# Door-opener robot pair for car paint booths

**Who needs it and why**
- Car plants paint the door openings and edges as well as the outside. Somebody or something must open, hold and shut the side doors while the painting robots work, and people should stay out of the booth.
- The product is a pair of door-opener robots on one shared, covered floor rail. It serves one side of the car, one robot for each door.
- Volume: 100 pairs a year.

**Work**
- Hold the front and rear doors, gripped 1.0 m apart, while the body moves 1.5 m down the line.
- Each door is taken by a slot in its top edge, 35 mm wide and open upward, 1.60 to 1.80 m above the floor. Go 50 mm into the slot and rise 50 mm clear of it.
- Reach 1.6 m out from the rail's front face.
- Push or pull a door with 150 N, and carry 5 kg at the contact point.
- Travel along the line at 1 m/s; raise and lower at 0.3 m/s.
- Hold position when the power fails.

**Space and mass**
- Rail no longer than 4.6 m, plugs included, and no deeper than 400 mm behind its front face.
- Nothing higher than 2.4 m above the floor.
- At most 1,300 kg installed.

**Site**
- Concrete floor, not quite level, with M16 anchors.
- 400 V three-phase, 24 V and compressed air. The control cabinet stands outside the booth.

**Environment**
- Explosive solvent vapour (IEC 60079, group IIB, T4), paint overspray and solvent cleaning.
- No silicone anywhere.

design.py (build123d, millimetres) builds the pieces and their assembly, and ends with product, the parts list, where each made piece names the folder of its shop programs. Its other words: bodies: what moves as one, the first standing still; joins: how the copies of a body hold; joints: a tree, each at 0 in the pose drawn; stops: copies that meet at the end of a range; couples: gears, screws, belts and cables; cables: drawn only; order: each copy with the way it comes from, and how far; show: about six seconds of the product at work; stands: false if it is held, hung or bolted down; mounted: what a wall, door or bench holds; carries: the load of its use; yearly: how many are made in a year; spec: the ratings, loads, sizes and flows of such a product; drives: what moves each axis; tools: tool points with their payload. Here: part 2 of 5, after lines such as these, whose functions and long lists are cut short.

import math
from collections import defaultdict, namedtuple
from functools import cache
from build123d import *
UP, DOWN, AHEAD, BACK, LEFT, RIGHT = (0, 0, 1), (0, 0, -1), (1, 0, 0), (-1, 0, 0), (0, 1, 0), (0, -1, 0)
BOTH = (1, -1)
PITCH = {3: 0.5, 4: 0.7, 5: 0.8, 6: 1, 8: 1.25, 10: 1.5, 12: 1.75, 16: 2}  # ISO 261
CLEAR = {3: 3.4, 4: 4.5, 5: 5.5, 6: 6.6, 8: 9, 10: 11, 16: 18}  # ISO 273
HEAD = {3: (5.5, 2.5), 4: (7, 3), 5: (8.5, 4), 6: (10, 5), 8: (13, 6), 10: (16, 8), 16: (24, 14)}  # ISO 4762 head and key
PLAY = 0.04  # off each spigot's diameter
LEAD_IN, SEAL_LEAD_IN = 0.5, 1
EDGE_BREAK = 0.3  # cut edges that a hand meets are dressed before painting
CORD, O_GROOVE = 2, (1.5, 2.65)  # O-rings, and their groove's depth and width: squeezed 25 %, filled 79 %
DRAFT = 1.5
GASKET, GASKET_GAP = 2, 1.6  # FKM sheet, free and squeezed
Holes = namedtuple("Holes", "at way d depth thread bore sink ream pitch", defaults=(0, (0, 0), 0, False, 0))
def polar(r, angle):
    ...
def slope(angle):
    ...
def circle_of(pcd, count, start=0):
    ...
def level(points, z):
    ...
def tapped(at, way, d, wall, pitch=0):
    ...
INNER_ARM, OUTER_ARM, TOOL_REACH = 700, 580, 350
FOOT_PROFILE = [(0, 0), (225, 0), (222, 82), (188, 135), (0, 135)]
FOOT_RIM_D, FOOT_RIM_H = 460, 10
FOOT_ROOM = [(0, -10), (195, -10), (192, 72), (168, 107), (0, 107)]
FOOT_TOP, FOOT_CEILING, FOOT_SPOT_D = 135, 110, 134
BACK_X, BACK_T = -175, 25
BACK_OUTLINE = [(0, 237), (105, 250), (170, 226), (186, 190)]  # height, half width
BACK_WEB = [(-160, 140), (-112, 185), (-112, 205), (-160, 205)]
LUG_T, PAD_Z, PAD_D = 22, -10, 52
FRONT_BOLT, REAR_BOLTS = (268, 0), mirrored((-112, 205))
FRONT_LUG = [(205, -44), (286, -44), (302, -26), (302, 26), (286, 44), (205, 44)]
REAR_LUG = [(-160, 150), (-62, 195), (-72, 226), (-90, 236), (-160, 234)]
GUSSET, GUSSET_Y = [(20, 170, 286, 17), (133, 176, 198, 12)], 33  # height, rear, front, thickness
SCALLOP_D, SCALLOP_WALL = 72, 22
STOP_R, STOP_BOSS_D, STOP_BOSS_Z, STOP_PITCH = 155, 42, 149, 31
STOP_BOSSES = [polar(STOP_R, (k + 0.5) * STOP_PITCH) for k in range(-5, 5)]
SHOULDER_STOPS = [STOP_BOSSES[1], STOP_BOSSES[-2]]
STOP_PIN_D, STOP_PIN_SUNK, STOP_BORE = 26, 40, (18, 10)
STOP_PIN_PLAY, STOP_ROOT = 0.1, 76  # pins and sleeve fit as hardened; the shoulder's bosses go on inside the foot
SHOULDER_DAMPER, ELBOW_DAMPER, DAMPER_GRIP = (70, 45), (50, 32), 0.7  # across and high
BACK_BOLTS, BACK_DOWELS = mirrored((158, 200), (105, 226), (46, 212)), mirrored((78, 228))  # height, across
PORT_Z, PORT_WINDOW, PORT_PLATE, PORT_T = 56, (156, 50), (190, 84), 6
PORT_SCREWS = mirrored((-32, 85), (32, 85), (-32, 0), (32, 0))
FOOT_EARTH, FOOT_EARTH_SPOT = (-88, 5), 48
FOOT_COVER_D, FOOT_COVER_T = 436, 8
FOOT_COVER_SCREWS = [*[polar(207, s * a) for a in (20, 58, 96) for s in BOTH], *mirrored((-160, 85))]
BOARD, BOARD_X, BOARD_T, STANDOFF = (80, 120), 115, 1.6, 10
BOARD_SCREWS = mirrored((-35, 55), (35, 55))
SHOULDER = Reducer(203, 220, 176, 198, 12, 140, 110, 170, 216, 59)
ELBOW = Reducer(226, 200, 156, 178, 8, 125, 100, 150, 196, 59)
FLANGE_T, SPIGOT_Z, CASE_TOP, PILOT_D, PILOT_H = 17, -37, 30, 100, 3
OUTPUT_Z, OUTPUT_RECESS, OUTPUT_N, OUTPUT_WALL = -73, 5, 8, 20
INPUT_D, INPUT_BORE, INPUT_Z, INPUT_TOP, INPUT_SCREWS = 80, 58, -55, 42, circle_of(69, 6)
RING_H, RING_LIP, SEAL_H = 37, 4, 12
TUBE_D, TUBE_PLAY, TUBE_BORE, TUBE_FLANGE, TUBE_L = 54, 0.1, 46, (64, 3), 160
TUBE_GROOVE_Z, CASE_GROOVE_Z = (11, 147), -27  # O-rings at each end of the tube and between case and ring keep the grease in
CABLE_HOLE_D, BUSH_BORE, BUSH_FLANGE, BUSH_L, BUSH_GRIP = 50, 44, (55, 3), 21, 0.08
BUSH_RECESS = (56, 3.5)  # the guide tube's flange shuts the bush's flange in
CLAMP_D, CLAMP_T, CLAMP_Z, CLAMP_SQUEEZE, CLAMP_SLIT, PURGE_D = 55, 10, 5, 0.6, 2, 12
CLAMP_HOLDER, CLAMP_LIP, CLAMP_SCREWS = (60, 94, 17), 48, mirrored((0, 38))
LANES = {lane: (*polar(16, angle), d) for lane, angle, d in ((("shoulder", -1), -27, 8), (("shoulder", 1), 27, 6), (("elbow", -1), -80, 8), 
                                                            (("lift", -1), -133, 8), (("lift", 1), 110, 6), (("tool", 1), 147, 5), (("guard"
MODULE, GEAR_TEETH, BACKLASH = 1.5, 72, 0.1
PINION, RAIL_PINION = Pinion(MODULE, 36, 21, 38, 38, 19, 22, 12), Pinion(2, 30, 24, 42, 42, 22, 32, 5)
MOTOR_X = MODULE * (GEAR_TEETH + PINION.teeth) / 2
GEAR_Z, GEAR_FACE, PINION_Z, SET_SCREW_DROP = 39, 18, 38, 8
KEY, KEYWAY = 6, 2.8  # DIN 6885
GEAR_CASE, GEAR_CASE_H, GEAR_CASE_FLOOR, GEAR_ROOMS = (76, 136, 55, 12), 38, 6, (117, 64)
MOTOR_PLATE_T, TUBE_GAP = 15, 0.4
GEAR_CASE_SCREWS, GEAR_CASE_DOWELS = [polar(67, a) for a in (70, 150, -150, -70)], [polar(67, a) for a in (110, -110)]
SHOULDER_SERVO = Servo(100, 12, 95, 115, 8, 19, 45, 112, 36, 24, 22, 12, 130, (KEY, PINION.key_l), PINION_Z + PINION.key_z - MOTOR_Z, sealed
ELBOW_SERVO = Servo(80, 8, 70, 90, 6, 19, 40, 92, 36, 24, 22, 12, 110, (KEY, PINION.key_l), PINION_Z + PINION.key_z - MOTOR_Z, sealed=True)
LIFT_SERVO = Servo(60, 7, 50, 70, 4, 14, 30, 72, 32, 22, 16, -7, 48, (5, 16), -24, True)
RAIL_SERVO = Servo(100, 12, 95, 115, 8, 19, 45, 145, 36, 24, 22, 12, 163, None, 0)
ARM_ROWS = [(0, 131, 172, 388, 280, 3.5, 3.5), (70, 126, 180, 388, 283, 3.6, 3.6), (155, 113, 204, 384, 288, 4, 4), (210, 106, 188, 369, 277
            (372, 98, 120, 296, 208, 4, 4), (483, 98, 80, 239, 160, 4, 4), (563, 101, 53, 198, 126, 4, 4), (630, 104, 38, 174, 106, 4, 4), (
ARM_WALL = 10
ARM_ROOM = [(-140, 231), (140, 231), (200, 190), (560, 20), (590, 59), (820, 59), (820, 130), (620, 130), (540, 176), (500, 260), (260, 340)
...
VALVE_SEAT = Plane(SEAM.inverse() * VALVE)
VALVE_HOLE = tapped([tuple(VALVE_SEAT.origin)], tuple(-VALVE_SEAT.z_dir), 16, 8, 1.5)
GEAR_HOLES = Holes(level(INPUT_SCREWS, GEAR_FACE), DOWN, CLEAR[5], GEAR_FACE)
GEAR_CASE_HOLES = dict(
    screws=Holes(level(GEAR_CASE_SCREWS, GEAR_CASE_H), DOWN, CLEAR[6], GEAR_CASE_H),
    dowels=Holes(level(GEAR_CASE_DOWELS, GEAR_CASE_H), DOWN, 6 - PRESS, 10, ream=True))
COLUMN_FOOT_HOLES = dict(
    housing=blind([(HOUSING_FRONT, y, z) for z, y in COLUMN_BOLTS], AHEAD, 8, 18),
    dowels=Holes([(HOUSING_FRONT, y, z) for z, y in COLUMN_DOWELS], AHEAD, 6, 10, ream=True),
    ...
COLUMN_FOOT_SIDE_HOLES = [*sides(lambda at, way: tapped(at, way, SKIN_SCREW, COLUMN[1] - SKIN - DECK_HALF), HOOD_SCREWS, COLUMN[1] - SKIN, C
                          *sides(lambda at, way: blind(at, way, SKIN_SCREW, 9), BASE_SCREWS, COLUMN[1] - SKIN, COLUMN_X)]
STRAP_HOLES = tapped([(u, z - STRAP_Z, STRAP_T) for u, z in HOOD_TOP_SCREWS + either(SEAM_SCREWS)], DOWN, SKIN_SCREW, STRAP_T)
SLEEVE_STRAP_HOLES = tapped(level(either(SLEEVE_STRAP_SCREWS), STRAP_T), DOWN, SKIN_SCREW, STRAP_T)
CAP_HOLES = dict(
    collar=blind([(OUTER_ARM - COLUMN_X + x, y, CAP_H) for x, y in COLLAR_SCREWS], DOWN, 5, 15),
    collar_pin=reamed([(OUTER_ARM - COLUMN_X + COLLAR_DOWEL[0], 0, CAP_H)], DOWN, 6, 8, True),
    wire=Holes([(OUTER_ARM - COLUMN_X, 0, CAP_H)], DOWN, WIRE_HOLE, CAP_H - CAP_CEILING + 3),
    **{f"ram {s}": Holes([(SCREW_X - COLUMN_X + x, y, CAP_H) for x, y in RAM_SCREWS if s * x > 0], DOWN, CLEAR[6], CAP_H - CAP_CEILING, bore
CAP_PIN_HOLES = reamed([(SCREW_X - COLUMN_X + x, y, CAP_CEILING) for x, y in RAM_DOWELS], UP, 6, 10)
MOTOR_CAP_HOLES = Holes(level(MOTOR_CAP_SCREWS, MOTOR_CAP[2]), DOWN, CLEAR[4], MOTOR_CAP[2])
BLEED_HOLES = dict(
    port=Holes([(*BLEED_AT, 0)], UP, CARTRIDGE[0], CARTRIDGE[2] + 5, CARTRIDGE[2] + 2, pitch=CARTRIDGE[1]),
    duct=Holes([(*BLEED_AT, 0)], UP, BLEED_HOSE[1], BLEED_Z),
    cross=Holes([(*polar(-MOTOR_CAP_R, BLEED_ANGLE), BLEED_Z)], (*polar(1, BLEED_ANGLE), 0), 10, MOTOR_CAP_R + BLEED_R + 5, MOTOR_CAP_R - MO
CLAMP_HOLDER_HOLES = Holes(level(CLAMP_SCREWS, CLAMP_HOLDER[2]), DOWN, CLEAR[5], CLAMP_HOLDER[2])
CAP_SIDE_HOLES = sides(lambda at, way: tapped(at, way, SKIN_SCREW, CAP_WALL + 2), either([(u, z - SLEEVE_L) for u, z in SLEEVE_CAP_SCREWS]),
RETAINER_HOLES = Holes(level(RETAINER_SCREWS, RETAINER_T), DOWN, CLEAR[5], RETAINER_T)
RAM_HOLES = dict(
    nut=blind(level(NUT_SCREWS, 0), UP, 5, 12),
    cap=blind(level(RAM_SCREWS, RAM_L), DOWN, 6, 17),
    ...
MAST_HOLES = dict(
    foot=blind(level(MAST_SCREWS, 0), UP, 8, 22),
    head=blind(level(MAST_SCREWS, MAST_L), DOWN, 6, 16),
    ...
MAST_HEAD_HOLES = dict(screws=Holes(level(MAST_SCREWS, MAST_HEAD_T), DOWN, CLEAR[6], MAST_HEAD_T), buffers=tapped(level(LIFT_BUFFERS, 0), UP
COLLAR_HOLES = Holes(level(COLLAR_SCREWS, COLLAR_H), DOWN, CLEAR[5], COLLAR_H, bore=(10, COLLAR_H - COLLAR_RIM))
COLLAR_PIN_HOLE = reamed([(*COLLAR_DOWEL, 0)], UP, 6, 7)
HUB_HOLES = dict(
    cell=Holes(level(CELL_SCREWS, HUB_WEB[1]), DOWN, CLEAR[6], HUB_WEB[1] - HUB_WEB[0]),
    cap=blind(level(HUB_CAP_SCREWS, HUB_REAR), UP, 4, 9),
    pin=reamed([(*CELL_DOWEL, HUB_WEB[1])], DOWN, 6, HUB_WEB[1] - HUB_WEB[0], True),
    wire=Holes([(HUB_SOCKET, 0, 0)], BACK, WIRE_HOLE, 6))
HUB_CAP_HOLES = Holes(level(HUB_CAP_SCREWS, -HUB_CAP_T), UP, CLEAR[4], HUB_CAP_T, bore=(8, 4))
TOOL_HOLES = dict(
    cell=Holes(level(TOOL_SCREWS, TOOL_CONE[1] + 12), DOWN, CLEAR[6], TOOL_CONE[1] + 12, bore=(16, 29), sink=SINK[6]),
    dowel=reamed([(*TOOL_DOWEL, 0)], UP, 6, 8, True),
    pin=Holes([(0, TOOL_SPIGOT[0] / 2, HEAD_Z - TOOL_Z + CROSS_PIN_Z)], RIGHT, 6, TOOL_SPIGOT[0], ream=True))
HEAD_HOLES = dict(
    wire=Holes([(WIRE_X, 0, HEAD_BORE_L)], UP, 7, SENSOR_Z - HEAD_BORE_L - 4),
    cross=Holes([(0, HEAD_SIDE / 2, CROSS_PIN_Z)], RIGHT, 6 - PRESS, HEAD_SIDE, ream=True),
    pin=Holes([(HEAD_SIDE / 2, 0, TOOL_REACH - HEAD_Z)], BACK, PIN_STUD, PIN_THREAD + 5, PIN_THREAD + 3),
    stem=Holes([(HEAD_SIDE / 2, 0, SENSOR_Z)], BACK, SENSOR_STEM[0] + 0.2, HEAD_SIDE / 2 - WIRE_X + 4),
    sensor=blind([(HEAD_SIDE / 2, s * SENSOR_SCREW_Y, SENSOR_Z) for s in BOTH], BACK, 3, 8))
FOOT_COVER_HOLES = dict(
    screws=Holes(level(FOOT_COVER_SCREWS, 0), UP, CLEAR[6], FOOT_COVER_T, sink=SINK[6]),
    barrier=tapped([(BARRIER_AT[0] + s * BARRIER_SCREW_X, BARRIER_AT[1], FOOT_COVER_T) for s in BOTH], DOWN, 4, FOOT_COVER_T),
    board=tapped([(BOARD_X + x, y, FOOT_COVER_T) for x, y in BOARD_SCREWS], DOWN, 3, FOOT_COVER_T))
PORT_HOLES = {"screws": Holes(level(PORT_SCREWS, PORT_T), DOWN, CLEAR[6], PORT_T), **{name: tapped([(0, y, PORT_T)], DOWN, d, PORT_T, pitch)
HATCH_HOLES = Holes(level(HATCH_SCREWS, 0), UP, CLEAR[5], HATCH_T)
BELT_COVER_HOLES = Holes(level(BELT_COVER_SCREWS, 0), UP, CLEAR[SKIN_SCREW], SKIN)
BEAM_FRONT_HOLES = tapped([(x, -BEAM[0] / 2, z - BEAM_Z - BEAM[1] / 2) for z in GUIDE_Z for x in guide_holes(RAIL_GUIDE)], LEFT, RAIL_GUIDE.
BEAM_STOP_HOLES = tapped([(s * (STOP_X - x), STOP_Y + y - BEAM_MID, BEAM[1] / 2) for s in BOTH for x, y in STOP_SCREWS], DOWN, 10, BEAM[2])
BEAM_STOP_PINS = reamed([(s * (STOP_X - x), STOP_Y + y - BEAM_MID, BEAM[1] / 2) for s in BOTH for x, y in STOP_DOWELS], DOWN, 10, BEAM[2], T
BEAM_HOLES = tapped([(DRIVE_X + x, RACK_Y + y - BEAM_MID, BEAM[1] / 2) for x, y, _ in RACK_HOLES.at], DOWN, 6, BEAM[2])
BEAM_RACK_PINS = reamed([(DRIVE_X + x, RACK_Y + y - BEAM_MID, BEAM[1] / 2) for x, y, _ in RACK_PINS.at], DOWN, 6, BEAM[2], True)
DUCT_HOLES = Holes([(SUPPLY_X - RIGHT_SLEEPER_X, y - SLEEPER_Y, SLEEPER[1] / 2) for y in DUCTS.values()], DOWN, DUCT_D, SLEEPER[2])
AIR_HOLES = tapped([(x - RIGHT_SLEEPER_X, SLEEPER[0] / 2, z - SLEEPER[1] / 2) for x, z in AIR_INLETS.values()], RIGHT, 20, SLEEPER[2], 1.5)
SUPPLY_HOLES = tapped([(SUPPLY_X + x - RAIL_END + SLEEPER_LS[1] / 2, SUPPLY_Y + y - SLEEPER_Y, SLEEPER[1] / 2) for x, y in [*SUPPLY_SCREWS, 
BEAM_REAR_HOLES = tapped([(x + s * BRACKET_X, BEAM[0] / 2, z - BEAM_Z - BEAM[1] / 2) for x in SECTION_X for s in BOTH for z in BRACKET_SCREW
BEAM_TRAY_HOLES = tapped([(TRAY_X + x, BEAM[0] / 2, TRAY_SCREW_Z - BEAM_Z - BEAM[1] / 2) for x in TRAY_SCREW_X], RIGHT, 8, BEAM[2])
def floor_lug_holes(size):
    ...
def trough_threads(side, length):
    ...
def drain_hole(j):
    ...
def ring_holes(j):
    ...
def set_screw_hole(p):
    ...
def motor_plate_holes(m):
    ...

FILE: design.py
def servo_holes(m):
    at = level(motor_bolts(m), m.flange)
    return tapped(at, DOWN, m.screw, m.flange) if m.tapped else Holes(at, DOWN, CLEAR[m.screw], m.flange)


def rail_holes(g):
    return Holes([(x, 0, g.height) for x in guide_holes(g)], DOWN, CLEAR[g.screw], g.height, bore=g.bore)


# Holes of bought units
INPUT_THREADS = tapped(level(INPUT_SCREWS, INPUT_TOP), DOWN, 5, 12)
CASE_THREADS = tapped(level(GEAR_CASE_SCREWS, CASE_TOP), DOWN, 6, 14)
CELL_THREADS = [tapped(level(CELL_SCREWS, 0), UP, 6, 12), tapped(level(TOOL_SCREWS, CELL_L), DOWN, 6, 12)]
GEARBOX_HOLES = Holes(level(GEARBOX_SCREWS, GEARBOX_FOOT), DOWN, CLEAR[8], GEARBOX_FOOT)
GEARBOX_THREADS = tapped([(GEARBOX_FACE, y, GEARBOX_AXIS + z) for y, z in motor_bolts(RAIL_SERVO)], BACK, 8, 16)


def output_threads(j):
    return tapped(level(output_bolts(j), OUTPUT_Z), UP, 10, 18)


def block_threads(g):
    return tapped(level(block_holes(g), g.total), DOWN, g.block_screw, 10.5)


def pulley_thread(bore):
    return tapped([(0, PULLEY_HUB[0] / 2, PULLEY_HUB[1] / 2)], RIGHT, 5, (PULLEY_HUB[0] - bore) / 2 + 1)


# Features
CUT, LOW = Mode.SUBTRACT, (Align.CENTER, Align.CENTER, Align.MIN)


def post(d, z0, z1, at=((0, 0),), mode=Mode.ADD):
    with Locations(*level(at, z0)):
        Cylinder(d / 2, z1 - z0, align=LOW, mode=mode)


def boss(d0, d1, z0, z1, at=((0, 0),), mode=Mode.ADD):
    with Locations(*level(at, z0)):
        Cone(d0 / 2, d1 / 2, z1 - z0, align=LOW, mode=mode)


def stub(d, length, at, way, mode=Mode.ADD):
    with Locations(Plane(origin=at, z_dir=way)):
        Cylinder(d / 2, length, align=LOW, mode=mode)


def block(x0, x1, y0, y1, z0, z1, mode=Mode.ADD):
    with Locations(((x0 + x1) / 2, (y0 + y1) / 2, (z0 + z1) / 2)):
        Box(abs(x1 - x0), abs(y1 - y0), abs(z1 - z0), mode=mode)


def outline(points, plane=Plane.XY, r=0):
    turning = sum(a[0] * b[1] - b[0] * a[1] for a, b in zip(points, [*points[1:], points[0]]))
    with BuildSketch(plane) as sketch:
        Polygon(*(points if turning > 0 else points[::-1]), align=None)
        if r:
            fillet(sketch.vertices(), r)
    return sketch.sketch


def panel(size, r, plane=Plane.XY, at=(0, 0)):
    with BuildSketch(plane) as sketch:
        with Locations(at):
            RectangleRounded(size[0], size[1], r)
    return sketch.sketch


def hexagon(flats, z):
    return outline(circle_of(flats / math.cos(math.pi / 6), 6), Plane.XY.offset(z))


def octagon(rear, front, half, corner):
    right = [(rear, corner - half), (rear + corner, -half), (front - corner, -half), (front, corner - half)]
    return right + [(x, -y) for x, y in right[::-1]]


def column_section(size, inset=0, x=0):
    length, half, corner = size
    return octagon(x - length + inset, x + length - inset, half - inset, corner)


def pear(r, front, half, corner, plane=Plane.XY):
    """Round behind the axis, tapering to a square nose with round corners."""
    cx, cy = front - corner, half - corner
    angle = math.degrees(math.atan2(cy, cx) + math.acos((r - corner) / math.hypot(cx, cy)))
    (ax, ay), (bx, by) = polar(r, angle), polar(corner, angle)
    with BuildSketch(plane) as sketch:
        with BuildLine():
            ThreePointArc((ax, ay), (-r, 0), (ax, -ay))
            Line((ax, -ay), (cx + bx, -cy - by))
            RadiusArc((cx + bx, -cy - by), (front, -cy), -corner)
            Line((front, -cy), (front, cy))
            RadiusArc((front, cy), (cx + bx, cy + by), -corner)
            Line((cx + bx, cy + by), (ax, ay))
        make_face()
    return sketch.sketch


def broken(profile):
    """A turned profile whose corners (radius, height, chamfer) are broken."""
    out = []
    for before, corner, after in zip([profile[-1], *profile], profile, [*profile[1:], profile[0]]):
        ends = (before, after) if len(corner) > 2 else ()
        out += [tuple(c + (e - c) * corner[2] / math.dist(end[:2], corner[:2]) for c, e in zip(corner[:2], end)) for end in ends] or [corner]
    return out


def turn(profile, mode=Mode.ADD, at=(0, 0)):
    plane = Plane(origin=(*at, 0), x_dir=AHEAD, z_dir=RIGHT)
    revolve(outline(broken(profile), plane), Axis((*at, 0), UP), mode=mode)


def seat(d, mouth, floor, at=(0, 0), lead=LEAD_IN):
    """A bore with a lead-in at its mouth."""
    turn([(0, mouth), (d / 2 + lead, mouth), (d / 2, mouth + math.copysign(lead, floor - mouth)), (d / 2, floor), (0, floor)], CUT, at)


def groove_root(d):
    return d - 2 * O_GROOVE[0]


def o_groove(d, z):
    """An O-ring's groove in a spigot of that size, from z up."""
    turn(annulus(groove_root(d), d + 1, z, z + O_GROOVE[1]), CUT)


def oblong(d, at, z=0):
    """Holes drawn out toward the rack and away from it."""
    with BuildSketch(Plane.XY.offset(z)) as sketch:
        with Locations(*at):
            SlotCenterToCenter(2 * MESH_SET, d, rotation=90)
    return sketch.sketch


def drill(*groups):
    for h in groups:
        r, core, out = h.d / 2, round(h.d - (h.pitch or PITCH.get(h.d, 0)) + 0.01, 1) / 2, -0.6
        wide, sunk, cone = max(h.bore[0], h.sink) / 2, h.bore[1], h.sink / 2
        bed = [(wide, sunk - 0.6 * (wide - cone)), (cone, sunk), (r, sunk + cone - r)][wide == cone:] if cone else [(wide, sunk), (r, sunk)]
        mouth = [(wide, out), *bed] if wide else [(r, out)]
        floor = [(r, h.thread), (core, h.thread), (core, h.depth)] if 0 < h.thread < h.depth else [(r, h.depth)]
        with BuildPart(mode=Mode.PRIVATE) as bit:
            turn([(0, out), *mouth, *floor, (0, h.depth)])
        with Locations(*[Plane(origin=p, z_dir=h.way) for p in h.at]):
            add(bit.part, mode=CUT)


def break_edges(part):
    """Breaks the square edges of a cut blank; edges where a bend runs out are passed over."""
    normals = defaultdict(list)
    for face in part.faces():
        for edge in face.edges():
            normals[edge].append(face.normal_at(edge @ 0.5))
    chamfer([edge for edge, (a, *others) in normals.items() if any(a.get_angle(b) > 45 for b in others)], EDGE_BREAK)


def break_rims(part, *planes):
    """Breaks the outlines of a casting's faces in those planes."""
    faces = [face for plane in planes for face in part.faces().filter_by(plane) if abs(plane.to_local_coords(face.center()).Z) < PLAY]
    chamfer(ShapeList(dict.fromkeys(edge for face in faces for edge in face.outer_wire().edges())), EDGE_BREAK)


def folded(points, thickness, radius, plane):
    """The section of a bent sheet; the points run clockwise along its outside."""
    corners = [Vector(p) for p in points]
    normals = [(b - a).normalized().cross(Vector(UP)) for a, b in zip(corners, corners[1:])]
    inside = [p + (a + b) * (thickness / (1 + a.dot(b))) for p, a, b in zip(corners, [normals[0], *normals], [*normals, normals[-1]])]
    with BuildSketch(plane) as sketch:
        with BuildLine():
            FilletPolyline(*corners, radius=radius + thickness)
            FilletPolyline(*inside, radius=radius)
            Line(corners[0], inside[0])
            Line(corners[-1], inside[-1])
        make_face()
    return sketch.sketch


def gear_outline(module, teeth):
    """20 degree involute teeth, the first on +x."""
    pitch = module * teeth / 2
    base, root, tip = pitch * math.cos(math.radians(20)), pitch - 1.25 * module, pitch + module
    involute = lambda r: math.tan(a := math.acos(min(base / r, 1))) - a
    half = lambda r: math.degrees((math.pi * module / 2 - BACKLASH) / (2 * pitch) + involute(pitch) - involute(r))
    start, step = max(base, root), 360 / teeth
    edges = []
    for k in range(teeth):
        for s in BOTH:
            edges.append(Edge.make_three_point_arc(*[polar(r, k * step + s * half(r)) for r in (start, pitch, tip)]))
            if start > root:
                edges.append(Edge.make_line(*[polar(r, k * step + s * half(r)) for r in (root, start)]))
        edges.append(Edge.make_line(*[polar(tip, k * step + s * half(tip)) for s in BOTH]))
        edges.append(Edge.make_line(polar(root, k * step + half(root)), polar(root, (k + 1) * step - half(root))))
    return Face(Wire(edges))


def row_at(rows, x, round_tip):
    """The row at x, on curves that pass through the given rows, never overshoot them and run level into a barrel."""
    rates = [[(v - u) / (b[0] - a[0]) for u, v in zip(a[1:], b[1:])] for a, b in zip(rows, rows[1:])]
    still = [0] * len(rates[0])
    slopes = [still, *([2 * p * q / (p + q) if p * q > 0 else 0 for p, q in zip(a, b)] for a, b in zip(rates, rates[1:])), still if round_tip else rates[-1]]
    k = min(sum(r[0] <= x for r in rows), len(rows) - 1) - 1
    h = rows[k + 1][0] - rows[k][0]
    t = (x - rows[k][0]) / h
    return [x, *((1 + 2 * t) * (1 - t) ** 2 * a + t * (1 - t) ** 2 * h * p + t * t * (3 - 2 * t) * b + t * t * (t - 1) * h * q for a, b, p, q in zip(rows[k][1:], rows[k + 1][1:], slopes[k], slopes[k + 1]))]


def flank(row, side, wall):
    """One side of a section, from crown to keel, leaving the parting with draft."""
    x, half, bottom, top, mid, above, below = row
    points, count = [], 20
    for k in range(count + 1):
        v, u = polar(1, 180 * k / count)
        high, power = (top - mid - wall, above) if v > 0 else (mid - bottom - wall, below)
        r = (abs(u) ** power + abs(v) ** power) ** (-1 / power)
        y = (half - wall) * u * r if 0 < k < count else 0
        points.append(Vector(x, side * y, mid + v * r * (high - y * slope(DRAFT))))
    step = (half - wall) * math.pi / count
    return Edge.make_spline(points, [Vector(0, s * side, -slope(DRAFT)) * step for s in BOTH], parameters=list(range(count + 1)), scale=False)


def link_body(rows, wall=0, round_tip=False):
    """A link lofted through its rows, with an upright barrel at its root and, if asked, at its tip."""
    count = round(rows[-1][0] / 28)
    laid = [row_at(rows, rows[-1][0] * k / count, round_tip) for k in range(count + 1)]
    with BuildPart(mode=Mode.PRIVATE) as link:
        loft([Face(Wire([flank(row, s, wall) for s in BOTH])) for row in laid])
        for row, side in [(laid[0], 1), (laid[-1], -1)][:1 + round_tip]:
            edge = flank(row, side, wall)
            revolve(Face(Wire([edge, Edge.make_line(edge @ 1, edge @ 0)])), Axis((row[0], 0, 0), UP), 180)
    return link.part


# Foot
@cache
def foot_outside():
    with BuildPart() as foot:
        turn(FOOT_PROFILE)
        fillet([e for e in foot.edges().filter_by(GeomType.CIRCLE) if e.center().Z > 0], 6)
        boss(FOOT_RIM_D, FOOT_RIM_D - 1, 0, FOOT_RIM_H)
        split(bisect_by=Plane.YZ.offset(BACK_X + BACK_T / 2))
        for s in BOTH:
            extrude(outline([(x, s * y) for x, y in BACK_WEB]), FOOT_PROFILE[2][1], taper=DRAFT)
        boss(SCALLOP_D, SCALLOP_D + 12, LUG_T, FOOT_TOP, REAR_BOLTS, CUT)
        for lug in (FRONT_LUG, REAR_LUG, [(x, -y) for x, y in REAR_LUG]):
            extrude(outline(lug), LUG_T, taper=DRAFT)
        for s in BOTH:
            loft([panel((front - rear, thick), 3, Plane.XY.offset(z), ((front + rear) / 2, s * GUSSET_Y)) for z, rear, front, thick in GUSSET])
        with BuildPart():
            extrude(outline([(y, z) for z, y in BACK_OUTLINE] + [(-y, z) for z, y in BACK_OUTLINE[::-1]], Plane.YZ.offset(BACK_X)), 2 * BACK_T)
            split(bisect_by=Plane(origin=(BACK_X + BACK_T, 0, BACK_OUTLINE[-1][0]), z_dir=(-1, 0, -slope(DRAFT))))
        post(PAD_D, PAD_Z, 0, [FRONT_BOLT, *REAR_BOLTS])
        boss(STOP_BOSS_D + 4, STOP_BOSS_D, FOOT_TOP - 1, STOP_BOSS_Z, STOP_BOSSES)
    return foot.part


@cache
def foot_room():
    with BuildPart() as room:
        turn(FOOT_ROOM)
        fillet([e for e in room.edges().filter_by(GeomType.CIRCLE) if e.center().Z > 0], 12)
        split(bisect_by=Plane(origin=(BACK_X + BACK_T + 5, 0, 0), z_dir=(1, 0, -slope(DRAFT))))
        boss(SCALLOP_D + 2 * SCALLOP_WALL, SCALLOP_D + 2 * SCALLOP_WALL + 12, PAD_Z, FOOT_TOP, REAR_BOLTS, CUT)
        boss(STOP_PIN_D, STOP_BOSS_D + 4, STOP_ROOT, FOOT_CEILING, SHOULDER_STOPS, CUT)
    return room.part


def make_foot():
    with BuildPart() as foot:
        add(foot_outside())
        add(foot_room(), mode=CUT)
        ears = [Plane(origin=(0, s * y0, z0), z_dir=(0, s * (z1 - z0), y0 - y1)) for (z0, y0), (z1, y1) in zip(BACK_OUTLINE, BACK_OUTLINE[1:]) for s in BOTH]
        break_rims(foot, *ears, *[Plane.XY.offset(z) for z in (PAD_Z, 0, STOP_BOSS_Z, BACK_OUTLINE[-1][0])])
        seat(SHOULDER.output, FOOT_TOP, FOOT_TOP - OUTPUT_RECESS)
        for at in SHOULDER_STOPS:
            seat(STOP_PIN_D, STOP_BOSS_Z, STOP_BOSS_Z - STOP_PIN_SUNK, at)
        post(FOOT_SPOT_D, 0, FOOT_CEILING, mode=CUT)
        post(FOOT_EARTH_SPOT, 0, FOOT_CEILING, [FOOT_EARTH], CUT)
        post(CABLE_HOLE_D, 0, FOOT_TOP, mode=CUT)
        post(BUSH_RECESS[0], FOOT_TOP - OUTPUT_RECESS - BUSH_RECESS[1], FOOT_TOP, mode=CUT)
        extrude(panel(PORT_WINDOW, POCKET_R, Plane.YZ.offset(BACK_X), (0, PORT_Z)), 2 * BACK_T, mode=CUT)
        for z, y in BACK_BOLTS:
            stub(HEAD[16][0] + 4, 8, (BACK_X + BACK_T, y, z), AHEAD, CUT)
        drill(*FOOT_HOLES.values())
        ear_faces = foot.faces().filter_by(Plane(origin=(0, 0, 0), z_dir=(1, 0, slope(DRAFT))))
        soles = foot.faces().group_by(Axis.Z)[0]
        chamfer([edge for face in (*ear_faces, *soles) for mouth in face.inner_wires() for edge in mouth.edges()], EDGE_BREAK)
    return foot.part


def foot_cover_outline():
    with BuildSketch() as sketch:
        Circle(FOOT_COVER_D / 2)
        with Locations((BACK_X + 3, 0)):
            Rectangle(FOOT_COVER_D, FOOT_COVER_D, align=(Align.MAX, Align.CENTER), mode=CUT)
        with Locations(*REAR_BOLTS):
            Circle(PAD_D / 2 + 5, mode=CUT)
    return sketch.sketch


def make_foot_cover():
    with BuildPart() as cover:
        extrude(foot_cover_outline(), FOOT_COVER_T)
        break_edges(cover)
        drill(*FOOT_COVER_HOLES.values())
    return cover.part


def make_foot_gasket():
    with BuildPart() as gasket:
        with BuildSketch():
            add(foot_cover_outline())
            offset(amount=-21, mode=CUT)
        extrude(amount=GASKET)
        post(CLEAR[6], 0, GASKET, FOOT_COVER_SCREWS, CUT)
    return gasket.part


def make_connector_plate():
    with BuildPart() as plate:
        extrude(panel(PORT_PLATE[::-1], 6), PORT_T)
        drill(*PORT_HOLES.values())
    return plate.part


def make_connector_gasket():
    with BuildPart() as gasket:
        extrude(panel(PORT_PLATE[::-1], 6), GASKET)
        extrude(panel(PORT_WINDOW[::-1], POCKET_R), GASKET, mode=CUT)
        post(CLEAR[6], 0, GASKET, PORT_SCREWS, CUT)
    return gasket.part


STOP_PIN_L, STOP_SLEEVE_L = STOP_PIN_SUNK + SHOULDER_DAMPER[1], ELBOW_STOP_SUNK + ELBOW_DAMPER[1]


def stop_profile(length):
    r, bore, hole = (STOP_PIN_D - STOP_PIN_PLAY) / 2, STOP_BORE[0] / 2, CLEAR[10] / 2
    return [(hole, 0), (r, 0, 1), (r, length, 1), (bore, length), (bore, length - STOP_BORE[1]), (hole, length - STOP_BORE[1])]


def make_stop_pin():
    with BuildPart() as pin:
        turn(stop_profile(STOP_PIN_L))
    return pin.part


def make_stop_sleeve():
    with BuildPart() as sleeve:
        turn(stop_profile(STOP_SLEEVE_L))
    return sleeve.part


# Inner arm and dome
@cache
def arm_outside():
    with BuildPart() as arm:
        add(link_body(ARM_ROWS, round_tip=True))
        for side_view, width in [(ARM_LUG, ARM_LUG_W), *ARM_PADS]:
            extrude(outline(side_view, Plane.XZ), width / 2, both=True, taper=2 * DRAFT)
        boss(ELBOW_STOP_BOSS + 8, ELBOW_STOP_BOSS, ELBOW_STOP_Z - 20, ELBOW_STOP_Z + 3, [(ELBOW_STOP_X, 0)])
        boss(NIPPLE_BOSS, NIPPLE_BOSS + 6, NIPPLE_Z, NIPPLE_Z + 18, [(NIPPLE_X, 0)])
    return arm.part


@cache
def arm_room():
    with BuildPart() as room:
        add(link_body(ARM_ROWS, ARM_WALL, round_tip=True))
        extrude(outline(ARM_ROOM, Plane.XZ), ARM_ROWS[0][1], both=True, mode=Mode.INTERSECT)
        boss(STOP_PIN_D, ELBOW_STOP_BOSS + 16, ELBOW_STOP_ROOT, ELBOW_STOP_Z, [(ELBOW_STOP_X, 0)], CUT)
    return room.part


def make_inner_arm():
    reach, tip = ARM_ROWS[0][1] + 10, [(INNER_ARM, 0)]
    with BuildPart() as arm:
        add(arm_outside())
        block(-reach, INNER_ARM + reach, -reach, reach, TIP_BOTTOM, ARM_RIM, Mode.INTERSECT)
        block(-reach, ARM_THROAT_X, -reach, reach, 0, SHOULDER.seat, CUT)
        post(TIP_FLAT_D, TIP_TOP, ARM_RIM, tip, CUT)
        post(ELBOW_STOP_BOSS + 4, ELBOW_STOP_Z, ARM_RIM, [(ELBOW_STOP_X, 0)], CUT)
        seat(STOP_PIN_D, ELBOW_STOP_Z, ELBOW_STOP_Z - ELBOW_STOP_SUNK, (ELBOW_STOP_X, 0))
        extrude(pear(*ARM_MOUTH, Plane.XY.offset(ARM_RIM)), -30, mode=CUT)
        seat(SHOULDER.spigot, SHOULDER.seat, SHOULDER.seat + CASE_TOP)
        seat(ELBOW.output, TIP_TOP, TIP_TOP - OUTPUT_RECESS, *tip)
        post(HATCH_BORE, 0, TIP_BOTTOM + 30, tip, CUT)
        post(HATCH_SPOT_D, 0, TIP_TOP - OUTPUT_RECESS - OUTPUT_WALL, tip, CUT)
        post(CABLE_HOLE_D, 0, TIP_TOP, tip, CUT)
        post(BUSH_RECESS[0], TIP_TOP - OUTPUT_RECESS - BUSH_RECESS[1], TIP_TOP, tip, CUT)
        add(arm_room(), mode=CUT)
        drill(*ARM_HOLES.values())
    return arm.part


def make_hatch():
    with BuildPart() as hatch:
        post(HATCH_D, 0, HATCH_T)
        drill(HATCH_HOLES)
    return hatch.part


def make_hatch_gasket():
    with BuildPart() as gasket:
        post(HATCH_D, 0, GASKET)
        post(HATCH_BORE, 0, GASKET, mode=CUT)
        post(CLEAR[5], 0, GASKET, HATCH_SCREWS, CUT)
    return gasket.part


@cache
def dome_outside():
    with BuildPart() as dome:
        loft([pear(*size, Plane.XY.offset(z)) for z, *size in DOME_LEVELS])
        boss(SCALLOP, SCALLOP + 9, DOME_BAND_H - 2, DOME_LEVELS[-1][0], DOME_SCREWS, CUT)
        extrude(pear(*DOME_BAND), DOME_BAND_H, taper=DRAFT)
    return dome.part


@cache
def dome_room():
    with BuildPart() as room:
        loft([pear(*[v - DOME_WALL for v in size], Plane.XY.offset(z - DOME_WALL * z / DOME_LEVELS[-1][0] if z > DOME_BAND_H else -4)) for z, *size in DOME_LEVELS])
        boss(SCALLOP_BOSS, SCALLOP_BOSS + 9, -5, DOME_LEVELS[-1][0], DOME_SCREWS, CUT)
    return room.part


def make_dome():
    with BuildPart() as dome:
        add(dome_outside())
        add(dome_room(), mode=CUT)
        break_rims(dome, Plane.XY)
        drill(DOME_HOLES)
    return dome.part


def rim_gasket(band, mouth, screws):
    with BuildPart() as gasket:
        extrude(pear(*[v - 2 for v in band]), GASKET)
        extrude(pear(*mouth), GASKET, mode=CUT)
        post(CLEAR[6], 0, GASKET, screws, CUT)
    return gasket.part


def make_dome_gasket():
    return rim_gasket(DOME_BAND, ARM_MOUTH, DOME_SCREWS)


# Elbow housing and cover
@cache
def housing_skin():
    with BuildPart() as skin:
        add(link_body(HOUSING_ROWS))
        extrude(outline([(0, HOUSING_TOP), *[(s * 150, HOUSING_TOP - 150 * slope(DRAFT) + h) for s, h in ((1, 0), (1, 50), (-1, 50), (-1, 0))]], Plane.YZ), 2 * HOUSING_FRONT, both=True, mode=CUT)
    return skin.part

@cache
def housing_outside():
    x, z, length, width, out = RATING_PAD
    with BuildPart() as housing:
        add(housing_skin())
        turn(DAMPER_WAY, CUT)
        extrude(outline(KEEL, Plane.XZ), KEEL_W / 2, both=True, taper=2 * DRAFT)
        extrude(outline(HOUSING_LUG, Plane.XZ), HOUSING_LUG_W / 2, both=True, taper=2 * DRAFT)
        for s in BOTH:
            extrude(panel((length, width), 5, Plane(origin=(x, s * (out - 12), z), x_dir=AHEAD, z_dir=(0, s, 0))), 12, taper=4 * DRAFT)
            with Locations(Plane(origin=(HOUSING_BOSS[0], s * HOUSING_BOSS[1], HOUSING_BOSS[2]), x_dir=AHEAD, z_dir=(0, -s, 0))):
                Cone(HOUSING_BOSS_D / 2 - 4, HOUSING_BOSS_D / 2, 9, align=LOW)
    return housing.part


@cache
def housing_room():
    with BuildPart() as room:
        add(link_body(HOUSING_ROWS, HOUSING_WALL))
        extrude(outline(HOUSING_ROOM, Plane.XZ), HOUSING_ROWS[0][1], both=True, mode=Mode.INTERSECT)
    return room.part


def make_elbow_housing():
    with BuildPart() as housing:
        add(housing_outside())
        split(bisect_by=Plane(SEAM), keep=Keep.BOTTOM)
        block(HOUSING_FRONT, OUTER_ARM, -100, 100, KEEL[4][1] + 1, 2 * HOUSING_TOP, CUT)
        bevel = Plane(origin=(HOUSING_FRONT, 0, CHEEK_Z), z_dir=Plane(SEAM).x_dir)
        split(bisect_by=bevel, keep=Keep.BOTTOM)
        break_rims(housing, Plane(SEAM), bevel, Plane.YZ.offset(HOUSING_FRONT))
        post(TIP_FLAT_D, 0, ELBOW.seat, mode=CUT)
        extrude(pear(*HOUSING_MOUTH, Plane(SEAM)), -30, mode=CUT)
        seat(ELBOW.spigot, ELBOW.seat, ELBOW.seat + CASE_TOP)
        extrude(window(), -FRONT_WALL - 1, mode=CUT)
        add(housing_room(), mode=CUT)
        drill(*HOUSING_HOLES.values())
    return housing.part


@cache
def lid_outside():
    with BuildPart() as lid:
        add(SEAM.inverse() * housing_skin())
        split(bisect_by=Plane.XY.offset(LID_BAND_H - 3))
        boss(SCALLOP, SCALLOP + 9, LID_BAND_H - 2, 150, LID_SCREWS[:-1], CUT)
        extrude(pear(*LID_BAND), LID_BAND_H, taper=DRAFT)
    return lid.part


@cache
def lid_room():
    with BuildPart() as room:
        add(SEAM.inverse() * link_body(HOUSING_ROWS, LID_WALL))
        split(bisect_by=Plane(SEAM.inverse() * Pos(0, 0, HOUSING_TOP - LID_WALL - 1)), keep=Keep.BOTTOM)
        block(-LID_BAND[0], HOUSING_MOUTH[1], -LID_BAND[0], LID_BAND[0], -4, 200, Mode.INTERSECT)
        boss(SCALLOP_BOSS, SCALLOP_BOSS + 9, -5, 150, LID_SCREWS[:-1], CUT)
        extrude(pear(*LID_BAND) - pear(LID_BAND[0] - LID_RIM, *HOUSING_MOUTH[1:]), LID_RIM, both=True, mode=CUT)
    return room.part


def make_elbow_cover():
    with BuildPart() as lid:
        add(lid_outside())
        add(lid_room(), mode=CUT)
        break_rims(lid, Plane.XY)
        stub(SCALLOP_BOSS, 10, VALVE_SEAT.origin, VALVE_SEAT.z_dir, CUT)
        drill(LID_HOLES, VALVE_HOLE)
    return lid.part


def make_elbow_gasket():
    return rim_gasket(LID_BAND, HOUSING_MOUTH, LID_SCREWS)


# Joint drives
def ring_profile(j):
    lip, shelf = j.output / 2 + 2, RING_LIP + SEAL_H
    return [(lip, 0), (j.ring / 2, 0, 1), (j.ring / 2, RING_H, 1), (j.spigot / 2 + SEAL_LEAD_IN, RING_H), (j.spigot / 2, RING_H - 3 * SEAL_LEAD_IN), (j.spigot / 2, shelf), (j.seal / 2, shelf, 1), (j.seal / 2, RING_LIP), (lip, RING_LIP)]


RING_MARK = mark((ELBOW.ring / 2, 0, 8), BACK)


def joint_ring(j, *marks):
    with BuildPart() as ring:
        turn(ring_profile(j))
        drill(ring_holes(j), drain_hole(j), *marks)
    return ring.part


def make_shoulder_ring():
    return joint_ring(SHOULDER)


def make_elbow_ring():
    return joint_ring(ELBOW, RING_MARK)


def make_centre_gear():
    with BuildPart() as gear:
        extrude(gear_outline(MODULE, GEAR_TEETH), GEAR_FACE, dir=UP)
        post(INPUT_BORE, 0, GEAR_FACE, mode=CUT)
        seat(INPUT_D, 0, INPUT_TOP - GEAR_Z)
        drill(GEAR_HOLES)
    return gear.part


def keyed_pinion(p):
    with BuildPart() as pinion:
        extrude(gear_outline(p.module, p.teeth), p.face, dir=UP)
        turn([(0, p.face), (p.hub / 2, p.face), (p.hub / 2, p.length, 1), (0, p.length)])
        seat(p.bore, p.length, 0)
        block(0, p.bore / 2 + KEYWAY, -KEY / 2, KEY / 2, 0, p.length, CUT)
        drill(set_screw_hole(p))
    return pinion.part


def make_pinion():
    return keyed_pinion(PINION)


def make_rail_pinion():
    return keyed_pinion(RAIL_PINION)


TUBE_PROFILE = [(TUBE_BORE / 2, 0, 1), (TUBE_FLANGE[0] / 2, 0), (TUBE_FLANGE[0] / 2, TUBE_FLANGE[1]), ((TUBE_D - TUBE_PLAY) / 2, TUBE_FLANGE[1]), ((TUBE_D - TUBE_PLAY) / 2, TUBE_L, 1), (TUBE_BORE / 2, TUBE_L, 1)]


def make_guide_tube():
    with BuildPart() as tube:
        turn(TUBE_PROFILE)
        for z in TUBE_GROOVE_Z:
            o_groove(TUBE_D, z)
    return tube.part


BUSH_PROFILE = [(BUSH_BORE / 2, -BUSH_FLANGE[1], LEAD_IN), (BUSH_FLANGE[0] / 2, -BUSH_FLANGE[1], LEAD_IN), (BUSH_FLANGE[0] / 2, 0), ((CABLE_HOLE_D + BUSH_GRIP) / 2, 0), ((CABLE_HOLE_D + BUSH_GRIP) / 2, BUSH_L, LEAD_IN), (BUSH_BORE / 2, BUSH_L, 1.5)]


def make_cable_bush():
    with BuildPart() as bush:
        turn(BUSH_PROFILE)
    return bush.part


def make_clamp_holder():
    with BuildPart() as holder:
        extrude(panel(CLAMP_HOLDER, 2 * POCKET_R), CLAMP_HOLDER[2])
        seat(CLAMP_D, 0, CLAMP_Z + CLAMP_T)
        seat(CLAMP_LIP, CLAMP_HOLDER[2], 0)
        drill(CLAMP_HOLDER_HOLES)
    return holder.part


def make_cable_clamp():
    """Grips the leads on a joint's turning side. It relieves the plugs; below it the leads twist freely, over 0.5 m at the shoulder and 1.1 m at the elbow."""
    with BuildPart() as clamp:
        with BuildSketch():
            Circle((CLAMP_D + CLAMP_SQUEEZE) / 2)
            Circle(PURGE_D / 2, mode=CUT)
            for x, y, d in LANES.values():
                with Locations(Location((x, y), math.degrees(math.atan2(y, x)))):
                    Circle(d / 2, mode=CUT)
                    Rectangle(CLAMP_D, CLAMP_SLIT, align=(Align.MIN, Align.CENTER), mode=CUT)
        extrude(amount=CLAMP_T)
    return clamp.part


def gear_room(z=0):
    with BuildSketch(Plane.XY.offset(z)) as sketch:
        Circle(GEAR_ROOMS[0] / 2)
        with Locations((MOTOR_X, 0)):
            Circle(GEAR_ROOMS[1] / 2)
    return sketch.sketch


def make_gear_case():
    with BuildPart() as case:
        extrude(pear(*GEAR_CASE), GEAR_CASE_H)
        extrude(gear_room(GEAR_CASE_FLOOR), GEAR_CASE_H, mode=CUT)
        seat(PILOT_D, 0, GEAR_CASE_FLOOR)
        drill(*GEAR_CASE_HOLES.values())
    return case.part


def motor_plate(m):
    with BuildPart() as plate:
        extrude(pear(*GEAR_CASE), MOTOR_PLATE_T)
        seat(m.spigot, MOTOR_PLATE_T, 0, (MOTOR_X, 0), SEAL_LEAD_IN)
        seat(TUBE_D + TUBE_GAP, 0, MOTOR_PLATE_T)
        drill(*motor_plate_holes(m).values())
    return plate.part


def make_shoulder_motor_plate():
    return motor_plate(SHOULDER_SERVO)


def make_elbow_motor_plate():
    return motor_plate(ELBOW_SERVO)


# Column
def column_core():
    """What lies inside the column's covers, carried back to the elbow housing."""
    half = COLUMN[1] - SKIN
    return [(HOUSING_FRONT, -half), *column_section(COLUMN, SKIN, COLUMN_X)[2:6], (HOUSING_FRONT, half)]


def belt_room():
    return panel((2 * (BELT_ROOM_X - HOUSING_FRONT), WELL[1]), POCKET_R, Plane.XY.offset(UNDER_Z), (HOUSING_FRONT, 0))


def deck():
    return panel((2 * COLUMN[0], 2 * DECK_HALF), POCKET_R, Plane.XY.offset(DECK_Z), (WELL_FRONT + COLUMN[0], 0))


def motor_well():
    return panel(WELL, POCKET_R, Plane.XY.offset(LIFT_MOTOR_Z), (LIFT_MOTOR_X, 0))


def window():
    return panel(WINDOW, POCKET_R, Plane.YZ.offset(HOUSING_FRONT), (0, WINDOW_Z))


def cheek_panels(side):
    return [panel(CHEEK_PANEL, POCKET_R, Plane(origin=(x, side * COLUMN[1], z), x_dir=AHEAD, z_dir=(0, -side, 0))) for x, z in CHEEK_PANELS]


def notch(side, plane=Plane.XY):
    return panel((NOTCH[1] - NOTCH[0], 40), POCKET_R, plane, ((NOTCH[0] + NOTCH[1]) / 2, side * (NOTCH[2] + 20)))


def make_column_foot():
    with BuildPart() as foot:
        extrude(outline(column_core(), Plane.XY.offset(UNDER_Z)), LIP_Z - UNDER_Z)
        block(HOUSING_FRONT, COLUMN_X - SEAM_GAP, -COLUMN[1], COLUMN[1], UNDER_Z, CHEEK_Z)
        split(bisect_by=Plane(UNDER))
        block(HOUSING_FRONT, LIP_X, -COLUMN[1], COLUMN[1], CHEEK_Z, LIP_Z, CUT)
        extrude(deck(), LIP_Z - DECK_Z, mode=CUT)
        block(MAST_X, COLUMN_X + COLUMN[0], -COLUMN[1], COLUMN[1], DECK_Z, LIP_Z, CUT)
        extrude(motor_well(), CHEEK_Z - LIFT_MOTOR_Z, mode=CUT)
        extrude(window(), FRONT_WALL, mode=CUT)
        extrude(belt_room(), BELT_ROOM_Z - UNDER_Z, mode=CUT)
        extrude(panel(MAST_POCKET, POCKET_R, Plane.XY.offset(UNDER_Z), (MAST_X, 0)), MAST_POCKET_Z - UNDER_Z, mode=CUT)
        for s in BOTH:
            extrude(notch(s, Plane(UNDER)), NOTCH[3], mode=CUT)
            for recess in cheek_panels(s):
                extrude(recess, CHEEK_PANEL_T, mode=CUT)
        seat(LIFT_SERVO.spigot + BELT_SET, LIFT_MOTOR_Z, BELT_ROOM_Z, (LIFT_MOTOR_X, 0))
        seat(BEARING_D, DECK_Z, DECK_Z - 2 * BEARING_W, (SCREW_X, 0))
        post(BEARING_SHOULDER, BELT_ROOM_Z, DECK_Z, [(SCREW_X, 0)], CUT)
        drill(*COLUMN_FOOT_HOLES.values(), *COLUMN_FOOT_SIDE_HOLES)
    return foot.part


def belt_cover_outline():
    stretch = math.hypot(1, slope(UNDER_ANGLE))
    return outline([(max((x - HOUSING_FRONT) * stretch - 1, 1), y) for x, y in column_core()], r=2)


def make_belt_cover():
    with BuildPart() as cover:
        extrude(belt_cover_outline(), SKIN)
        break_edges(cover)
        drill(BELT_COVER_HOLES)
    return cover.part


def channel_points(size):
    length, half, corner = size
    return [(SEAM_GAP, half), (length - corner, half), (length, half - corner), (length, corner - half), (length - corner, -half), (SEAM_GAP, -half)]


def skin_holes(points, half, wall=SKIN, x=0):
    return sides(lambda at, way: Holes(at, way, CLEAR[SKIN_SCREW], wall), points, half, x)


def front_cover_edge(u):
    """The height of the front cover's slanted lower edge, u ahead of the seam."""
    return UNDER_Z + (COLUMN_X + min(u, COLUMN[0] - SKIN) - HOUSING_FRONT) * slope(UNDER_ANGLE)


def make_front_cover():
    with BuildPart() as cover:
        extrude(folded(channel_points(COLUMN), SKIN, SKIN_R, Plane.XY.offset(UNDER_Z)), COLUMN_TOP - UNDER_Z, dir=UP)
        break_edges(cover)
        edge = [(u, front_cover_edge(u)) for u in (0, COLUMN[0] - SKIN, SLEEVE[0])]
        extrude(outline([*edge, (SLEEVE[0], UNDER_Z), (0, UNDER_Z)], Plane.XZ), SLEEVE[1], both=True, mode=CUT)
        chamfer([cover.faces().sort_by(Axis.Y)[side].edges().sort_by(Axis.Z)[0] for side in (0, -1)], EDGE_BREAK)
        drill(*skin_holes(BASE_SCREWS + SEAM_SCREWS, COLUMN[1]))
    return cover.part


def make_rear_cover():
    with BuildPart() as cover:
        extrude(folded(channel_points(COLUMN), SKIN, SKIN_R, Plane.XY.offset(HOOD_TOP + SEAM_GAP)), COLUMN_TOP - HOOD_TOP - SEAM_GAP, dir=UP)
        break_edges(cover)
        drill(*skin_holes(SEAM_SCREWS, COLUMN[1]))
    return cover.part


def make_sleeve_half():
    with BuildPart() as sleeve:
        extrude(folded(channel_points(SLEEVE), SKIN, SKIN_R, Plane.XY), SLEEVE_L - SEAM_GAP, dir=UP)
        break_edges(sleeve)
        drill(*skin_holes(SLEEVE_STRAP_SCREWS + SLEEVE_CAP_SCREWS, SLEEVE[1]))
    return sleeve.part


def make_sleeve_wiper():
    """Closes the gap round the column, and filters the air that the sleeve draws in."""
    with BuildPart() as wiper:
        with BuildSketch():
            add(outline(column_section((*SLEEVE[:2], SLEEVE[2] - SKIN * (2 - math.sqrt(2))), SKIN), r=SKIN_R))
            add(outline(column_section(COLUMN), r=SKIN_R + SKIN), mode=CUT)
            split(bisect_by=Plane.YZ)
        extrude(amount=WIPER_T)
    return wiper.part


def strap(size, holes, start=0):
    with BuildPart() as strip:
        extrude(panel(size, 3, at=(0, start + size[1] / 2)), STRAP_T)
        drill(holes)
    return strip.part


def make_column_strap():
    return strap((STRAP_W, COLUMN_TOP - STRAP_Z), STRAP_HOLES)


def make_sleeve_strap():
    return strap(SLEEVE_STRAP, SLEEVE_STRAP_HOLES, WIPER_Z + WIPER_T)


def motor_cap_outline():
    return pear(MOTOR_CAP_R, BLEED_R + BLEED_BOSS[1], *BLEED_BOSS, Plane.XY.rotated((0, 0, BLEED_ANGLE)))


def make_motor_cap():
    with BuildPart() as cap:
        extrude(panel(MOTOR_CAP, 4), MOTOR_CAP[2])
        extrude(motor_cap_outline(), MOTOR_CAP_H, dir=UP)
        for d, depth in MOTOR_CAP_STEPS:
            seat(d, 0, depth)
        drill(MOTOR_CAP_HOLES, *BLEED_HOLES.values())
    return cap.part


def make_motor_hood():
    half, sill, (*_, (ridge, top), (rear, eave)) = COLUMN[1] - SKIN, CHEEK_Z + MOTOR_CAP[2] + SEAM_GAP, HOOD
    wall = [(HOOD_X + HOOD_WALL - (z - CHEEK_Z) * slope(SEAM_ANGLE), z) for z in (eave - 1, sill)]
    room = [(rear, CHEEK_Z), (COLUMN_X, CHEEK_Z), (COLUMN_X, top - HOOD_WALL), (ridge + 1, top - HOOD_WALL), *wall, (rear, sill)]
    with BuildPart() as hood:
        extrude(outline(HOOD, Plane.XZ), half + HOOD_WALL, both=True)
        extrude(outline(room, Plane.XZ), half, both=True, mode=CUT)
        extrude(outline(column_section(COLUMN, SKIN, COLUMN_X), Plane.XY.offset(top)), -2 * HOOD_WALL, mode=CUT)
        drill(*skin_holes(HOOD_SCREWS + HOOD_TOP_SCREWS, half + HOOD_WALL, HOOD_WALL, COLUMN_X))
    return hood.part


@cache
def cap_outside():
    with BuildPart() as cap:
        band, *levels = [outline(octagon(*size), Plane.XY.offset(z), 4) for z, *size in (CAP_BAND, *CAP_LEVELS)]
        loft(levels)
        loft([outline(column_section(SLEEVE), r=4), band, levels[0]], ruled=True)
    return cap.part


@cache
def cap_room():
    with BuildPart() as room:
        loft([outline(octagon(*size), Plane.XY.offset(z), 8) for z, *size in CAP_ROOM], ruled=True)
    return room.part


def cap_spigot():
    return outline(column_section(SLEEVE, SKIN), r=4)


STRAP_NOTCH = (SLEEVE_STRAP[0] / 2 + SEAM_GAP, WIPER_Z + WIPER_T + SLEEVE_STRAP[1] + SEAM_GAP - SLEEVE_L)  # half width, top


def ram_pocket(z=0):
    return panel(RAM_POCKET, POCKET_R, Plane.XY.offset(z), (SCREW_X - COLUMN_X + 10, 0))


def make_column_cap():
    with BuildPart() as cap:
        add(cap_outside())
        extrude(cap_spigot(), -CAP_SPIGOT)
        add(cap_room(), mode=CUT)
        extrude(ram_pocket(), CAP_CEILING, mode=CUT)
        block(-STRAP_NOTCH[0], STRAP_NOTCH[0], -SLEEVE[1], SLEEVE[1], -CAP_SPIGOT, STRAP_NOTCH[1], CUT)
        seat(COLLAR_PILOT, CAP_H, CAP_H - PILOT_H - 1, (OUTER_ARM - COLUMN_X, 0))
        drill(*CAP_HOLES.values(), *CAP_SIDE_HOLES, CAP_PIN_HOLES)
    return cap.part


def mast_section(stock=0):
    """As extruded, with stock on the guide's side."""
    with BuildSketch() as sketch:
        with Locations((-stock / 2, 0)):
            Rectangle(MAST[0] + stock, MAST[1])
        fillet(sketch.vertices().group_by(Axis.X)[-1], 3)
        RectangleRounded(*MAST_VOID, 5, mode=CUT)
    return sketch.sketch


def make_mast():
    with BuildPart() as mast:
        extrude(mast_section(), MAST_L)
        block(-MAST[0] / 2 - DATUM_H, -MAST[0] / 2, LIFT_GUIDE.width / 2, LIFT_GUIDE.width / 2 + MAST_DATUM_W, 0, MAST_L)
        drill(*MAST_HOLES.values())
    return mast.part


def make_mast_head():
    length = MAST_HEAD_REACH + MAST[0] / 2
    with BuildPart() as head:
        extrude(panel((length, MAST[1]), 3, at=((MAST[0] - length) / 2, 0)), MAST_HEAD_T)
        drill(*MAST_HEAD_HOLES.values())
    return head.part


def ram_section(stock=0):
    """As extruded, with stock on the guide's side."""
    right = [(RAM_REAR, -RAM_HALF), (RAM_FACE - RAM_FLANGE_T, -RAM_HALF), (RAM_FACE - RAM_FLANGE_T, -RAM_FLANGE_HALF), (RAM_FACE + stock, -RAM_FLANGE_HALF)]
    with BuildSketch() as sketch:
        add(outline(right + [(x, -y) for x, y in right[::-1]]))
        fillet([v for v in sketch.vertices() if v.X < RAM_FACE - 1], 1)
        Circle(RAM_BORE / 2, mode=CUT)
    return sketch.sketch


RAM_DATUM_L = RAM_BLOCKS[1] + 30


def make_ram():
    with BuildPart() as ram:
        extrude(ram_section(), RAM_L)
        block(RAM_FACE, RAM_FACE + DATUM_H, LIFT_GUIDE.block_w / 2, RAM_FLANGE_HALF, 0, RAM_DATUM_L)
        drill(*RAM_HOLES.values())
    return ram.part


RETAINER_PROFILE = [(BEARING_SHOULDER / 2, 0), (RETAINER_D / 2, 0, LEAD_IN), (RETAINER_D / 2, RETAINER_T, LEAD_IN), (BUMPER[1] / 2, RETAINER_T), (BUMPER[1] / 2, 2), (BEARING_SHOULDER / 2, 2)]


def make_bearing_retainer():
    with BuildPart() as retainer:
        turn(RETAINER_PROFILE)
        split(bisect_by=Plane.YZ.offset(-RETAINER_FLAT))
        drill(RETAINER_HOLES)
    return retainer.part


def make_lift_bumper():
    with BuildPart() as bumper:
        post(BUMPER[0], 0, BUMPER[2])
        post(BUMPER[1], 0, BUMPER[2], mode=CUT)
    return bumper.part


# Door tool
ROD_Z = CAP_Z + CAP_H + COLLAR_FLOOR
ROD_L, ROD_SOCKET_D = HUB_Z - HUB_SOCKET - ROD_Z, ROD_D + 0.3
COLLAR_PROFILE = [(COLLAR_BORE / 2, -PILOT_H), ((COLLAR_PILOT - PLAY) / 2, -PILOT_H, LEAD_IN), ((COLLAR_PILOT - PLAY) / 2, 0),
                  (COLLAR_D / 2, 0, LEAD_IN), (COLLAR_D / 2, COLLAR_RIM), (COLLAR_NECK / 2, COLLAR_H), (ROD_SOCKET_D / 2, COLLAR_H, LEAD_IN), (ROD_SOCKET_D / 2, COLLAR_FLOOR), (COLLAR_BORE / 2, COLLAR_FLOOR)]
HUB_PROFILE = [(HUB_BORES[0] / 2, HUB_REAR, LEAD_IN), (HUB_D / 2, HUB_REAR, 1), (HUB_D / 2, HUB_FRONT, 1), (HUB_BORES[1] / 2, HUB_FRONT, LEAD_IN), (HUB_BORES[1] / 2, HUB_WEB[1]),
               (CELL_PILOT / 2, HUB_WEB[1], LEAD_IN), (CELL_PILOT / 2, HUB_WEB[0]), (HUB_BORES[0] / 2, HUB_WEB[0])]
HUB_CAP_PROFILE = [(0, -HUB_CAP_T), (HUB_D / 2, -HUB_CAP_T, 2), (HUB_D / 2, 0), (HUB_BORES[0] / 2 - 0.1, 0), (HUB_BORES[0] / 2 - 0.1, 5, LEAD_IN), (0, 5)]
TOOL_L = HEAD_Z - TOOL_Z
TOOL_PROFILE = [(WIRE_HOLE / 2, -3), ((TOOL_PILOT - PLAY) / 2, -3, LEAD_IN), ((TOOL_PILOT - PLAY) / 2, 0), (TOOL_FLANGE[0] / 2, 0, 1), (TOOL_FLANGE[0] / 2, TOOL_FLANGE[1]), (TOOL_CONE[0] / 2, TOOL_CONE[1]), (TOOL_D / 2, TOOL_CONE[1] + 12),
                (TOOL_D / 2, TOOL_L), ((TOOL_SPIGOT[0] - PLAY) / 2, TOOL_L), ((TOOL_SPIGOT[0] - PLAY) / 2, TOOL_L + TOOL_SPIGOT[1], 1), (WIRE_HOLE / 2, TOOL_L + TOOL_SPIGOT[1])]
PIN_RELIEF, PIN_CHAMFER = (13, 4.15), 1.4  # the undercut of the M16 thread


def make_rod_collar():
    with BuildPart() as collar:
        turn(COLLAR_PROFILE)
        drill(COLLAR_HOLES, COLLAR_PIN_HOLE)
    return collar.part


def make_rod():
    with BuildPart() as rod:
        post(ROD_D, 0, ROD_L)
        post(ROD_D - 2 * ROD_WALL, 0, ROD_L, mode=CUT)
    return rod.part


def make_tool_hub():
    with BuildPart() as hub:
        turn(HUB_PROFILE)
        stub(ROD_SOCKET_D, HUB_D, (HUB_SOCKET, 0, 0), AHEAD, CUT)
        drill(*HUB_HOLES.values())
    return hub.part


def make_hub_cap():
    with BuildPart() as cap:
        turn(HUB_CAP_PROFILE)
        drill(HUB_CAP_HOLES)
    return cap.part


def make_tool_arm():
    with BuildPart() as arm:
        turn(TOOL_PROFILE)
        drill(*TOOL_HOLES.values())
    return arm.part


def make_tool_head():
    with BuildPart() as head:
        extrude(panel((HEAD_SIDE, HEAD_SIDE), HEAD_EDGE), HEAD_L)
        chamfer(head.edges().group_by(Axis.Z)[-1], HEAD_NOSE)
        turn([(HEAD_NECK / 2, 0), (HEAD_NECK, 0), (HEAD_NECK, HEAD_NECK / 2)], CUT)
        seat(TOOL_SPIGOT[0], 0, HEAD_BORE_L)
        drill(*HEAD_HOLES.values())
    return head.part


def make_door_pin():
    (neck, width), (across, start, wide) = PIN_RELIEF, PIN_FLATS
    with BuildPart() as pin:
        turn([(0, -PIN_L), (PIN_D / 2, -PIN_L), (PIN_D / 2, -PIN_COLLAR[1]), (PIN_COLLAR[0] / 2, -PIN_COLLAR[1] / 2), (PIN_COLLAR[0] / 2, 0, LEAD_IN),
              (neck / 2, 0), (neck / 2, width), (PIN_STUD / 2, width), (PIN_STUD / 2, PIN_THREAD, PIN_CHAMFER), (0, PIN_THREAD)])
        fillet(pin.edges().filter_by(GeomType.CIRCLE).sort_by(Axis.Z)[0], PIN_NOSE)
        for s in BOTH:
            block(-PIN_D, PIN_D, s * across / 2, s * PIN_D, -start - wide, -start, CUT)
    return pin.part


def make_measuring_board():
    with BuildPart() as board:
        Box(*BOARD, BOARD_T, align=LOW)
        post(3.2, 0, BOARD_T, BOARD_SCREWS, CUT)
    return board.part


# Rail
def hollow_section(size, plane):
    width, height, wall, corner = size
    with BuildSketch(plane) as sketch:
        RectangleRounded(width, height, corner)
        RectangleRounded(width - 2 * wall, height - 2 * wall, corner - wall, mode=CUT)
    return sketch.sketch

def make_beam():
    with BuildPart() as beam:
        extrude(hollow_section(BEAM, Plane.YZ), BEAM_L / 2, both=True)
        break_edges(beam)
        drill(BEAM_HOLES, BEAM_RACK_PINS, BEAM_STOP_HOLES, BEAM_STOP_PINS, BEAM_FRONT_HOLES, BEAM_REAR_HOLES, BEAM_TRAY_HOLES)
    return beam.part


def make_beam_cap():
    width, height, wall, corner = BEAM
    with BuildPart() as cap:
        extrude(panel((width - wall, height - wall), corner - wall / 2), BEAM_CAP_T)
    return cap.part


def sleeper(length, *holes):
    with BuildPart() as tube:
        extrude(hollow_section(SLEEPER, Plane.YZ), length / 2, both=True)
        break_edges(tube)
        drill(*holes)
    return tube.part


def make_left_sleeper():
    return sleeper(SLEEPER_LS[0], trough_threads(-1, SLEEPER_LS[0]))


def make_right_sleeper():
    return sleeper(SLEEPER_LS[1], trough_threads(1, SLEEPER_LS[1]), SUPPLY_HOLES, DUCT_HOLES, AIR_HOLES)


def floor_lug(size):
    with BuildPart() as lug:
        Box(*size, align=(Align.CENTER, Align.MIN, Align.MIN))
        drill(*floor_lug_holes(size))
    return lug.part


def make_floor_lug():
    return floor_lug(FLOOR_LUG)


def make_long_floor_lug():
    return floor_lug(LONG_FLOOR_LUG)


def make_leg():
    with BuildPart() as leg:
        extrude(hollow_section(LEG, Plane.XY), BEAM_Z - SLEEPER[1])
    return leg.part
